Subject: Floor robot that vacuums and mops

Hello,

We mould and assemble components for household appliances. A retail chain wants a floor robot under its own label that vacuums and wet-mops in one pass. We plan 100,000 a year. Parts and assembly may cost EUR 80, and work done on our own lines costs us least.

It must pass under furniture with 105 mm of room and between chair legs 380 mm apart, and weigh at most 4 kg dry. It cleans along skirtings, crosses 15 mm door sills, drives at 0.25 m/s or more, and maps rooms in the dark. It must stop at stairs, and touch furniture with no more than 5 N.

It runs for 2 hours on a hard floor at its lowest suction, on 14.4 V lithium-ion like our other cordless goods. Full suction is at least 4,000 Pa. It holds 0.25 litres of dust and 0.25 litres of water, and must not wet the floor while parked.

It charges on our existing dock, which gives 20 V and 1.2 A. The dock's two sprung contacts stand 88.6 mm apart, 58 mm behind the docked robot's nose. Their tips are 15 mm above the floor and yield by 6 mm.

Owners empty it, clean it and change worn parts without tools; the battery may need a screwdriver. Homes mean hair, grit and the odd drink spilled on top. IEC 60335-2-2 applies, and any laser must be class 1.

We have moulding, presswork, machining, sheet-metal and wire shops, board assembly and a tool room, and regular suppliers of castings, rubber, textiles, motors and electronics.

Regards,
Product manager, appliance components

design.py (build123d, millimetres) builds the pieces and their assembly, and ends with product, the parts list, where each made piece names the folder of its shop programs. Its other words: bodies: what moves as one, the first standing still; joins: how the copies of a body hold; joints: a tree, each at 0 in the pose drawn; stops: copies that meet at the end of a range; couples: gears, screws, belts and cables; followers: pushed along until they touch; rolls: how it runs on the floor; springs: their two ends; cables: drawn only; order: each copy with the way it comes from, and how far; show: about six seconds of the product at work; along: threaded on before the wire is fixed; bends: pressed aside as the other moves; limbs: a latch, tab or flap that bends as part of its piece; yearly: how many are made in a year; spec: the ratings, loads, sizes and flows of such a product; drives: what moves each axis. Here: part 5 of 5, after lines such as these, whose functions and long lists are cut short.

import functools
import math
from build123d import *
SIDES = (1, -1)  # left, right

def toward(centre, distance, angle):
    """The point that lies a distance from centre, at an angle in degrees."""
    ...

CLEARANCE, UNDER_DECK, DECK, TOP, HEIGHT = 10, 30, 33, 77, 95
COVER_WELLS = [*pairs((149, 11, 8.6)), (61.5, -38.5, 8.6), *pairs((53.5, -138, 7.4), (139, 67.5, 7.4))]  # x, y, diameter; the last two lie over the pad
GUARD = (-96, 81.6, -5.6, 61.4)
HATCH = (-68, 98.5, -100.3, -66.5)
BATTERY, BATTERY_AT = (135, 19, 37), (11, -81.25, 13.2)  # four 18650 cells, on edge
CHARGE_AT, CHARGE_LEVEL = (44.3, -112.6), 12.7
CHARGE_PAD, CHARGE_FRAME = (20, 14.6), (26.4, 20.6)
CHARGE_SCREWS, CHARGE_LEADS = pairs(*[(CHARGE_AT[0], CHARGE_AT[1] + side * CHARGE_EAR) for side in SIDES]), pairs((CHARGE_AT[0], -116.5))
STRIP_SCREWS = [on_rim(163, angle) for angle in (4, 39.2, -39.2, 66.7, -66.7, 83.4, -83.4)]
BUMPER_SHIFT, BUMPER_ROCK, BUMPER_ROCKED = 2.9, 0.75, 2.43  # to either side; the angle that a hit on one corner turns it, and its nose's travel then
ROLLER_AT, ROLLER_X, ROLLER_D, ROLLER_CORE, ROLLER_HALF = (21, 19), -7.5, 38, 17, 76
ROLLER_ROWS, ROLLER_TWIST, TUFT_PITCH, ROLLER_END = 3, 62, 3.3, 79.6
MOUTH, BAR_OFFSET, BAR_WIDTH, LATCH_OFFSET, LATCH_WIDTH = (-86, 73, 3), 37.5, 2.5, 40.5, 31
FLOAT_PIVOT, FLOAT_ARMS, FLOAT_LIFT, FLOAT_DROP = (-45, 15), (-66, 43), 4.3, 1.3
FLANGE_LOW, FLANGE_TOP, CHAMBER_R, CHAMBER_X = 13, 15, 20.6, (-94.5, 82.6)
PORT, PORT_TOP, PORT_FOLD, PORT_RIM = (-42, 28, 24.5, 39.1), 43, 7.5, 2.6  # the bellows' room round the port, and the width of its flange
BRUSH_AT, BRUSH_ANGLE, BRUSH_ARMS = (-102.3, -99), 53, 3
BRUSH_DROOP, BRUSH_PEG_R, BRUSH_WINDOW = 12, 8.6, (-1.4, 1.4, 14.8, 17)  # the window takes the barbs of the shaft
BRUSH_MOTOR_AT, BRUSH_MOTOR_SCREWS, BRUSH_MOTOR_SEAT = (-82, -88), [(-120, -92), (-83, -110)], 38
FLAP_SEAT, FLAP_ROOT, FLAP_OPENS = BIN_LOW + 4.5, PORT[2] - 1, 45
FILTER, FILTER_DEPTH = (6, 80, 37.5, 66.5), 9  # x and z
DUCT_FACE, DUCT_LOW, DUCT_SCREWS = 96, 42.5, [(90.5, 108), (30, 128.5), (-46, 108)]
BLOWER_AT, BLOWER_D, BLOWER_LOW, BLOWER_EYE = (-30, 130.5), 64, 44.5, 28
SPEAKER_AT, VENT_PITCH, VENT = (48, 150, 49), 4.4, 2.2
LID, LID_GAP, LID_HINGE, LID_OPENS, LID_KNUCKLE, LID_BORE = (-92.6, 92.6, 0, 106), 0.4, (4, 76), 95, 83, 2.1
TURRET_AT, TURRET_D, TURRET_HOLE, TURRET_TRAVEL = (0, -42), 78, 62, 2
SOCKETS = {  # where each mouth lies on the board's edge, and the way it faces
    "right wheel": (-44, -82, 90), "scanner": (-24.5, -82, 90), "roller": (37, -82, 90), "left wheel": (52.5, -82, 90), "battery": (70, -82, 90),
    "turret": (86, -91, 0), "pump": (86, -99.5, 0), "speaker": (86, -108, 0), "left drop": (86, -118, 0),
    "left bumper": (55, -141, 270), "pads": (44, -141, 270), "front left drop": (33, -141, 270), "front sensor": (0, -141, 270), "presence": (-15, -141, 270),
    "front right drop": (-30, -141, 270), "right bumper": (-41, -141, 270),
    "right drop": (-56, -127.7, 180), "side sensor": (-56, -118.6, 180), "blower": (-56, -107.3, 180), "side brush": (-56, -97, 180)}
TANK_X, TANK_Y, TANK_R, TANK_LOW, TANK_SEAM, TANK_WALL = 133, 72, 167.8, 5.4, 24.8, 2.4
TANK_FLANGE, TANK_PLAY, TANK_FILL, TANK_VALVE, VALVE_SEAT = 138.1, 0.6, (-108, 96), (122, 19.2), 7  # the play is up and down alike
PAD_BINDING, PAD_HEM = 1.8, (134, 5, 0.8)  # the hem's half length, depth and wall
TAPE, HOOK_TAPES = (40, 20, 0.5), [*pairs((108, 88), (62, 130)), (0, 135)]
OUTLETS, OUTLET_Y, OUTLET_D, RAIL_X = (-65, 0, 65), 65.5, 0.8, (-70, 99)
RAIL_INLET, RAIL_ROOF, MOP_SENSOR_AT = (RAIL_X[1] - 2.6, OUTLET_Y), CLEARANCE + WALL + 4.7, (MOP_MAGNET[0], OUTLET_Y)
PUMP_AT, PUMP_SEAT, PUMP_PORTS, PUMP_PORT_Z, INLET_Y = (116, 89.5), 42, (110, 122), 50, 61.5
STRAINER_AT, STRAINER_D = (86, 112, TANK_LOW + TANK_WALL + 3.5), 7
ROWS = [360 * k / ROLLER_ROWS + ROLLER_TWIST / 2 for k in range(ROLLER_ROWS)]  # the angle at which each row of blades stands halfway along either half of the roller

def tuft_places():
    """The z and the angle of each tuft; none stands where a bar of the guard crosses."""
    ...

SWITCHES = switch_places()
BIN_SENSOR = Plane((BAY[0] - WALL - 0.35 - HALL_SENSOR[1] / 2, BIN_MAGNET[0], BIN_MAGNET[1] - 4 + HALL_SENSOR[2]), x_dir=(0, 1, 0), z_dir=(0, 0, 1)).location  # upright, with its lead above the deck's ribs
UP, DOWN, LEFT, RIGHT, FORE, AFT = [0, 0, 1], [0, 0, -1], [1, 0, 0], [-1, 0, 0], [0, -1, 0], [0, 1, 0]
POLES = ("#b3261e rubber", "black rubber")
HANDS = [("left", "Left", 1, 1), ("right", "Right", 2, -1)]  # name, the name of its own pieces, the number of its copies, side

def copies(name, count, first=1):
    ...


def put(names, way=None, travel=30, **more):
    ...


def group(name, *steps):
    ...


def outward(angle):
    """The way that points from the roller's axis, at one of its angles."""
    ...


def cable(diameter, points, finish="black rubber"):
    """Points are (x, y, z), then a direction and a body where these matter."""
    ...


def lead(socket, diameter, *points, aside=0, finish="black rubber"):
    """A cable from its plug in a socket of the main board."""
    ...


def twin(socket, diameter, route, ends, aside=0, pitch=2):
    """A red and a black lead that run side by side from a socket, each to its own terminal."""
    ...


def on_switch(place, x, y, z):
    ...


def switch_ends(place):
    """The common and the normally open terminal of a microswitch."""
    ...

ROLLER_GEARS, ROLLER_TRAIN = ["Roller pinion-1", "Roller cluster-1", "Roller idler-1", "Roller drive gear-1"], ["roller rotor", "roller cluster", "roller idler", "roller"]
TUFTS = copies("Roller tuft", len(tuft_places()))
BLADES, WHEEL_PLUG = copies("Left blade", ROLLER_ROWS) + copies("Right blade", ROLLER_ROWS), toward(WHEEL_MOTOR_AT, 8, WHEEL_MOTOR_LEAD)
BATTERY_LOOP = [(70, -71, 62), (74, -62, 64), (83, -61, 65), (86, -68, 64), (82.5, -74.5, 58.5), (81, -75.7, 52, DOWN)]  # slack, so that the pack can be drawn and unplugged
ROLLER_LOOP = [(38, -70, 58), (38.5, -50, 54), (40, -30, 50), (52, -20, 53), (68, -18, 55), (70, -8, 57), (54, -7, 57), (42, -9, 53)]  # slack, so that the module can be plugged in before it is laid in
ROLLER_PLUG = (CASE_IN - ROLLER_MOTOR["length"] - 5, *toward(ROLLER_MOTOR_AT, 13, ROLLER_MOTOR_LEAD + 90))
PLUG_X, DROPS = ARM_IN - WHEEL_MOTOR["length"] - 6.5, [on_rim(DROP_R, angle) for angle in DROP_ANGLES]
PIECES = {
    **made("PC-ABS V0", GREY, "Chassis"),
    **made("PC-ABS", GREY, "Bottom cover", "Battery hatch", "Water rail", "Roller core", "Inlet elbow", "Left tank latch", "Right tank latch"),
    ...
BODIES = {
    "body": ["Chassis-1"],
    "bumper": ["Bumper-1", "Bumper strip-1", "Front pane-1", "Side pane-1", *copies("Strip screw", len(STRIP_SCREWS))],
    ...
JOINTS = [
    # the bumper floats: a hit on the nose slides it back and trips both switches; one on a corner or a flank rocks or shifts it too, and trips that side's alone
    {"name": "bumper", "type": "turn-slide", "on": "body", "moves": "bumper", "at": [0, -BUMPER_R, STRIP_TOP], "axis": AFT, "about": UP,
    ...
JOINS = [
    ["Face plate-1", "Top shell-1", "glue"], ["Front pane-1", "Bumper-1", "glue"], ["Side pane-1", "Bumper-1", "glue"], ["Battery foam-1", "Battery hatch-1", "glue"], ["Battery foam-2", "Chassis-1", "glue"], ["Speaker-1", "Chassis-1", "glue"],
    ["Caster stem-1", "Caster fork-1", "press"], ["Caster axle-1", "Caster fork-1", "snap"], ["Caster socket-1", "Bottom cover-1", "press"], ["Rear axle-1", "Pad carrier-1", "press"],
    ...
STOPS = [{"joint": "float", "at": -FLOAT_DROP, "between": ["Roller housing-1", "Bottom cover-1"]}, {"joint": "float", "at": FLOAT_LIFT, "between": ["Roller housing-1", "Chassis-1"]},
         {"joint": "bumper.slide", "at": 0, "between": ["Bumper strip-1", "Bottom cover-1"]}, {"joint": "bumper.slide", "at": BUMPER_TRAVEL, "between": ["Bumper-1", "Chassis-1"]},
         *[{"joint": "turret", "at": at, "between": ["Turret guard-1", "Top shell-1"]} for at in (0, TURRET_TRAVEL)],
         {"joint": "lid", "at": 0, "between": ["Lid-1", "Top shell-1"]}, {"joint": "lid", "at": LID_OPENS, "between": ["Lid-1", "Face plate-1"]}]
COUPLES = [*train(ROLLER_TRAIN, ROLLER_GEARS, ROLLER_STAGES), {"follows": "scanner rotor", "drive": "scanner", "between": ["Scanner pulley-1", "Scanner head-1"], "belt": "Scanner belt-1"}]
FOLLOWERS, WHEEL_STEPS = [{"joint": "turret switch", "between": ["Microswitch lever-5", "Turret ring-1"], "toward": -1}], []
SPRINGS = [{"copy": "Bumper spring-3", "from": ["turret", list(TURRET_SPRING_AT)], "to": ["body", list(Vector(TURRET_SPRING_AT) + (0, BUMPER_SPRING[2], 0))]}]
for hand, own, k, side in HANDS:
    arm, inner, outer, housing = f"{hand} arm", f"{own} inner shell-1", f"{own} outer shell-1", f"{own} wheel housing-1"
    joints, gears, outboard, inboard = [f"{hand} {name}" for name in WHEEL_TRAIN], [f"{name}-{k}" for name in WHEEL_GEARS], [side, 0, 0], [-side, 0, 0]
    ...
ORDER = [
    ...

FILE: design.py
    group("roller gearbox", put("Roller gear case-1"), put(copies("Roller gear pin", 2), LEFT), put(["Hub bearing outer ring-1", "Hub bearing inner ring-1"], LEFT), put(["Roller motor-1", "Roller rotor-1"], RIGHT), put(copies("Roller motor screw", 2), LEFT),
          *[put(name, LEFT) for name in [*ROLLER_GEARS[:3], "@drive gear"]], put("Roller gear lid-1", LEFT), put(copies("Gear lid screw", 3), LEFT)),
    group("roller module", put("Roller housing-1"), put("@roller gearbox", LEFT, 60), put(copies("Gear case screw", 2), LEFT)), put("@roller module", DOWN, 60),
    group("cover", put("Bottom cover-1"), put(["Water rail-1", *copies("Drop window", 4)], UP), put("Caster socket-1", DOWN)),
    put("@cover", DOWN, 50), put(copies("Cover screw", len(COVER_WELLS)), DOWN),
    put(copies("Bumper spring", 2), FORE, 45), group("bumper", put("Bumper-1"), put("Front pane-1", AFT), put("Side pane-1", LEFT)), put("@bumper", FORE, 180),
    put("Bumper strip-1", DOWN), put(copies("Strip screw", len(STRIP_SCREWS)), DOWN),
    put("Battery-1", DOWN, 60), group("hatch", put("Battery hatch-1"), put("Battery foam-1", UP)),
    put("@hatch", path=[[0, -3.6, -0.65], [0, 0, -30]], turn={"at": [0, HATCH[3], CLEARANCE + 1.4], "axis": LEFT, "angle": 10}), put(copies("Hatch screw", 4), DOWN),
    group("caster roller", put("Caster roller-1"), put("Caster axle-1", LEFT, 45)),
    group("caster", put("Caster fork-1"), put("Caster stem-1", DOWN, 45), put("@caster roller", DOWN)), put("@caster", DOWN, 45),
    group("block", put("Bearing block-1"), put("Roller bush-1", LEFT)),
    group("roller", put("Roller core-1"), *[put(name, outward(angle), 15) for name, (_, angle) in zip(TUFTS, tuft_places())],
          *[put(name, outward(row), 15) for name, row in zip(BLADES, 2 * ROWS)], put("Drive cap-1", LEFT), put("Idle cap-1", RIGHT), put("Roller pin-1", RIGHT), put("@block", RIGHT)),
    group("guard", put("Roller guard-1"), put("Scraper-1", DOWN)),
    put("@roller", path=[[-5, 0, -0.5], [0, 0, -50]], turn={"at": [ROLLER_X + ROLLER_END + 2.4, *ROLLER_AT], "axis": FORE, "angle": 5.5}),
    put("@guard", path=[[0, 1.7, 0], [0, 0, -30]], turn={"at": [ROLLER_X, GUARD[2], FLANGE_LOW], "axis": RIGHT, "angle": 12}),  # hooks first, then swung shut on its latches
    *[group(f"brush arm {n + 1}", put(f"Brush tuft-{n + 1}"), put(f"Brush arm-{n + 1}", [*toward((0, 0), -1, BRUSH_ANGLE + 360 * n / BRUSH_ARMS), math.tan(math.radians(BRUSH_DROOP))]))
      for n in range(BRUSH_ARMS)],  # each arm is injected round its tuft
    group("side brush", put("Brush hub-1"), *[put(f"@brush arm {n + 1}", UP) for n in range(BRUSH_ARMS)], put("Short tuft-1", DOWN)), put("@side brush", DOWN),
    group("pad", put("Mop pad-1"), put("Pad binding-1", UP), put(["Pad hem-1", *copies("Loop tape", len(HOOK_TAPES))], UP)),
    group("carrier", put("Pad carrier-1"), put(["Rear roller-1", *copies("Carrier magnet", 3)], UP), put("Rear axle-1", LEFT, 16), put(copies("Hook tape", len(HOOK_TAPES)), DOWN),
          put("@pad", path=[[0, 0, -TAPE[2] - 0.05], [0, -PAD_HEM[1] - 1, 0], [0, 0, -20]])),
    group("tank", put("Tank-1"), put("Tank valve-1", FORE), put(copies("Tank magnet", 2), DOWN), put("Strainer-1", UP), put("Tank lid-1", UP), put(["Tank plug-1", "Left tank latch-1", "Right tank latch-1"], UP), put("@carrier", DOWN)), put("@tank", AFT, 130),
]

# Rails: 14.4 V, 6 A peak from the battery (lead "battery": AWG 18 in a JST VH plug of 10 A, and a 7 A fuse). The drives have it through a load switch, which is off unless the controller holds it on,
# and which its watchdog drops. 20 V, 1.2 A from the dock through the charging pads ("pads") and a fuse to a charger chip of 16.8 V, 1 A, which precharges a flat pack by itself.
# 5 V, 2 A from a step-down converter that battery or dock feeds: a button or the dock starts it, and the controller lets it go to switch the robot off. 3.3 V, 0.5 A from a regulator.
# The two buttons, the wheel switches and the current limits stop the drives; there is no other stop.
# Wheel motors: a bridge each on 14.4 V, limited to 0.8 A, with encoder and wheel switch on 3.3 V ("left wheel", "right wheel"). Roller: a transistor and a resettable fuse on 14.4 V, 2 A peak ("roller").
# Side brush: a transistor and a resettable fuse on 14.4 V, 0.4 A ("side brush"). Blower: 14.4 V, 2.8 A to its own driver, with speed and tacho lines ("blower"). Pump: a transistor on 5 V, 0.2 A ("pump").
# The drives' currents above are peaks. The blower's speed line sets four levels of suction: economy at 9,000 rpm, then 65, 80 and 100 % of the full 34,000.
# Scanner and its motor: 5 V, 0.5 A through a load switch, and a serial line ("scanner"). Speaker: amplifier on 5 V ("speaker").
# Drop, front and side sensors, the Hall sensors of bin and mop ("presence"), and the switches of bumper and turret guard: 3.3 V, to the controller's inputs.
# Plugs that fit the same socket have the same pin-out: pump, speaker, pads and the three switches each have a series of their own.
CABLES = [
    *twin("battery", 1.9, BATTERY_LOOP, [(81.5, y, BATTERY_AT[2] + 15, DOWN) for y in (-81.7, -73.8)], pitch=7.9),
    lead("battery", 0.9, *[(x + 1.3, y + 2, z + 2.2, *rest) for x, y, z, *rest in BATTERY_LOOP], (81.5, -77.75, BATTERY_AT[2] + 15, DOWN)),  # thermistor
    # the wheel motors' leads stand in a bow, which pays out as the arms drop
    lead("left wheel", 2.4, (55, -62, 71), (56, -46, 70), (63, -38, 57), (PLUG_X, *WHEEL_PLUG, LEFT, "left arm")),
    lead("right wheel", 2.4, (-51, -64, 69), (-54, -49, 72), (-61, -41, 65), (-PLUG_X, *WHEEL_PLUG, RIGHT, "right arm")),
    *twin("left wheel", 0.9, [(66, -60, 64), (84, -40, 67), (94, -36, 70)], switch_ends(SWITCHES[2]), aside=-6),
    *twin("right wheel", 0.9, [(-62, -68, 66), (-84, -42, 67), (-94, -36, 70)], switch_ends(SWITCHES[3]), aside=6),
    *twin("roller", 1.3, ROLLER_LOOP, [(ROLLER_PLUG[0], ROLLER_PLUG[1] + side, ROLLER_PLUG[2], DOWN, "float") for side in SIDES]),
    lead("scanner", 2.6, (-21, -73, 57.5), (-14, -66, 57), (-12, -57, 57.3, AFT)),
    *[cable(0.9, [(-20, y, 57, RIGHT), (-26, y, 52), (-31, y, 46.5), *run], colour) for colour, (y, run) in zip(POLES, ((-42, [(-37.8, -42, 46.2, RIGHT)]), (-46, [(-45, -46, 46), (-53.8, -42.5, 46.2, RIGHT)])))],
    *twin("side brush", 1, [(-64, -95, 65)], [(BRUSH_MOTOR_AT[0] + side * 10, BRUSH_MOTOR_AT[1], DECK + 31, DOWN) for side in SIDES]),
    lead("blower", 2.6, (-66, -104, 65), (-85, -100, 69), (-120, -88, 66), (-138, -70, 63), (-141, -40, 60), (-141, 50, 58), (-115, 85, 65), (-72, 108, 69.5), (BLOWER_AT[0] - 6, BLOWER_AT[1] - 13, 69.8, LEFT)),
    *twin("pump", 1, [(110, -92, 60), (136, -74, 58), (141, -20, 54), (141, 58, 54), (136, 80, 64)], [(PUMP_AT[0] + 7.6, PUMP_AT[1], 66 + side, RIGHT) for side in SIDES], pitch=1.5),
    *twin("speaker", 1, [(94, -100, 58), (112, -92, 56), (135.5, -77.5, 52), (143, -20, 48), (140, 48, 48), (118, 62, 62), (98, 85, 62), (93, 108, 58), (78, 128, 54), (58, 137, 50)], [(SPEAKER_AT[0] + side * 4, SPEAKER_AT[1] - 5, SPEAKER_AT[2], AFT) for side in SIDES], pitch=1.25),
    lead("front sensor", 1.8, (0, -152, 54, DOWN)),
    lead("side sensor", 1.8, (-80, -122, 62), (-115, -102, 60), (-140, -70, 57), (-146, -56, 50, AFT)),
    lead("front left drop", 1.4, (34, -150, 54), (*DROPS[0], 37, DOWN), (*DROPS[0], DECK, DOWN)),
    lead("front right drop", 1.4, (-33, -150, 54), (*DROPS[1], 37, DOWN), (*DROPS[1], DECK, DOWN)),
    lead("left drop", 1.4, (104, -116, 56), (120, -100, 48), (136, -78, 42), (143, -52, 39), (*DROPS[2], DECK, DOWN)),
    lead("right drop", 1.4, (-80, -126, 56), (-112, -100, 52), (-134, -77, 42), (-138.5, -60, 36), (-138.6, -48, 36), (-141, -41, 35.8), (*DROPS[3], DECK, DOWN)),
    *twin("left bumper", 0.9, [(62, -143, 55), (74, -124, 48)], switch_ends(SWITCHES[0]), pitch=1.25),
    *twin("right bumper", 0.9, [(-49, -145, 55), (-66, -128, 48)], switch_ends(SWITCHES[1]), pitch=1.25),
    *twin("turret", 0.9, [(94, -86, 63), (90, -70, 69), (70, -48, 69), (57, -38, 70)], switch_ends(SWITCHES[4]), pitch=1.25),
    *[lead("presence", 1.4, (-15 + aside, -145.5, 54, DOWN), (-18 + aside, -138, 48 + aside / 3), (-50, -124, 50 + aside), (-80, -116, 53 + aside), (-118, -92, 57 + aside), (-137, -72, 54 + aside), (-138.5, -40, 56 + aside / 2), (-139, 48, 53 + aside / 2), *end, aside=aside)
      for aside, end in ((-2, [(-130, 61, 54), (-117, 65, 53), (*MOP_SENSOR_AT, DECK + 2, DOWN)]), (2, [(-122, 60, 59), (-103, 69, 66), (*on_switch(BIN_SENSOR, 0, 0, 2), DOWN)]))],
    *[lead("pads", 1.4, (SOCKETS["pads"][0] + side * 1.25, -147, 54.5, DOWN), *route, (*hole, DECK + 1, DOWN), (hole[0], CHARGE_AT[1] - CHARGE_PAD[1] / 2 + 1.5, CHARGE_LEVEL + 4.5, DOWN), aside=side * 1.25, finish=colour)
      for side, hole, colour, route in zip(SIDES, CHARGE_LEADS, POLES, ([(45, -139, 47.5, AFT), (44, -124, 44)], [(38, -139, 47), (20, -135, 46), (0, -131, 45), (-22, -118, 45), (-38, -115, 42)]))],
    # silicone hoses 2.5 x 4: strainer to valve, inlet to pump, pump to the rail's valve
    cable(4, [(STRAINER_AT[0] + 12, *STRAINER_AT[1:], LEFT), (TANK_VALVE[0], TANK_Y + 11, TANK_VALVE[1], FORE)], "clear"),
    cable(4, [(PUMP_PORTS[1], INLET_Y, DECK + 5, UP), (PUMP_PORTS[1], PUMP_AT[1] - 16, PUMP_PORT_Z, AFT)], "clear"),
    cable(4, [(PUMP_PORTS[0], PUMP_AT[1] - 16, PUMP_PORT_Z, FORE), (113, 53, 49), (108, 45, 62), (99, 56, 71), (95, 68, 62), (*RAIL_INLET, DECK - TANK_WALL + 11, DOWN)], "clear"),
]

FLOWS = [  # dirty air into the bin; clean air from the filter to the blower; water from the tank's valve to the pump's hose, and from the pump to the pad
    {"of": "air", "bar": 0.05, "in": [ROLLER_X, MOUTH[2] + 2, 8], "out": [40, 76, 50], "open": {"flap": FLAP_OPENS}, "bore": 8},
    {"of": "air", "bar": 0.05, "in": [FILTER[0] + 5, DUCT_FACE + 1, 52], "out": [*BLOWER_AT, BLOWER_LOW], "bore": 7},
    {"of": "water", "bar": 0.2, "in": [TANK_VALVE[0], TANK_Y + 4, TANK_VALVE[1]], "out": [PUMP_PORTS[1], INLET_Y, DECK + 4], "bore": 1},
    {"of": "water", "bar": 0.2, "in": [*RAIL_INLET, DECK + 2], "out": [OUTLETS[0], OUTLET_Y, CLEARANCE - 1], "bore": 0.6}]

product = {
    "name": "Robot vacuum and mop",
    "yearly": 100000,
    "pieces": PIECES, "bodies": BODIES, "joins": JOINS, "joints": JOINTS, "stops": STOPS, "couples": COUPLES, "followers": FOLLOWERS, "springs": SPRINGS,
    "bends": [["Port seal-1", name] for name in ("Chassis-1", "Port gasket-1", "Bin-1")],
    "limbs": [{"name": "flap", "of": "Bin flap-1", "box": [[PORT[0] - 3, FLAP_ROOT, -1], [PORT[1] + 3, PORT[3] + 3, 1]], "at": [ROLLER_X, FLAP_ROOT, FLAP_SEAT], "axis": LEFT, "range": [0, FLAP_OPENS]}],
    "rolls": {"along": FORE, "wheels": [["left wheel", "Tyre-1"], ["right wheel", "Tyre-2"], ["caster roller", "Caster roller-1"]]},
    "drives": [
        *[{"joint": f"{hand} wheel", "by": [f"Wheel motor-{k}", f"Wheel rotor-{k}"], "rated": 0.2, "peak": 0.6, "speed": 480} for hand, _, k, _ in HANDS],
        {"joint": "roller", "by": ["Roller motor-1", "Roller rotor-1"], "rated": 0.05, "peak": 0.15, "speed": 6600},
        {"joint": "side brush", "by": ["Brush motor-1", "Brush shaft-1"], "rated": 0.03, "peak": 0.1, "speed": 900},
        {"joint": "scanner", "by": ["Scanner motor-1", "Scanner pulley-1"], "rated": 0.002, "peak": 0.008, "speed": 1800},
        {"joint": "blower", "by": ["Blower-1", "Impeller-1"], "rated": 0.008, "peak": 0.016, "speed": 204000}],
    "cables": CABLES, "order": ORDER,
    "show": [{"move": {"scanner": 720, "blower": 1440, "flap": FLAP_OPENS}, "seconds": 1, "steady": True},
             {"move": {"roll": 500, "roller": 2880, "side brush": 1080, "scanner": 2520, "blower": 7200}, "seconds": 3, "steady": True},
             {"move": {"bumper.slide": BUMPER_ROCKED, "bumper.turn": BUMPER_ROCK, "turret": TURRET_TRAVEL, "float": FLOAT_LIFT}, "seconds": 0.4},
             {"move": {"bumper.slide": 0, "bumper.turn": 0, "turret": 0, "float": 0, "roll": 380, "caster": 180, "roller": 3600, "side brush": 1440, "scanner": 3240}, "seconds": 1.2},
             {"move": {"lid": LID_OPENS, "flap": 0}, "seconds": 0.8}, {"move": {"bin": 50}, "seconds": 0.6}],
    "spec": {"size": [None, None, HEIGHT], "grams": 3600, "volts": 14.4, "run_hours": 2, "flows": FLOWS},
}
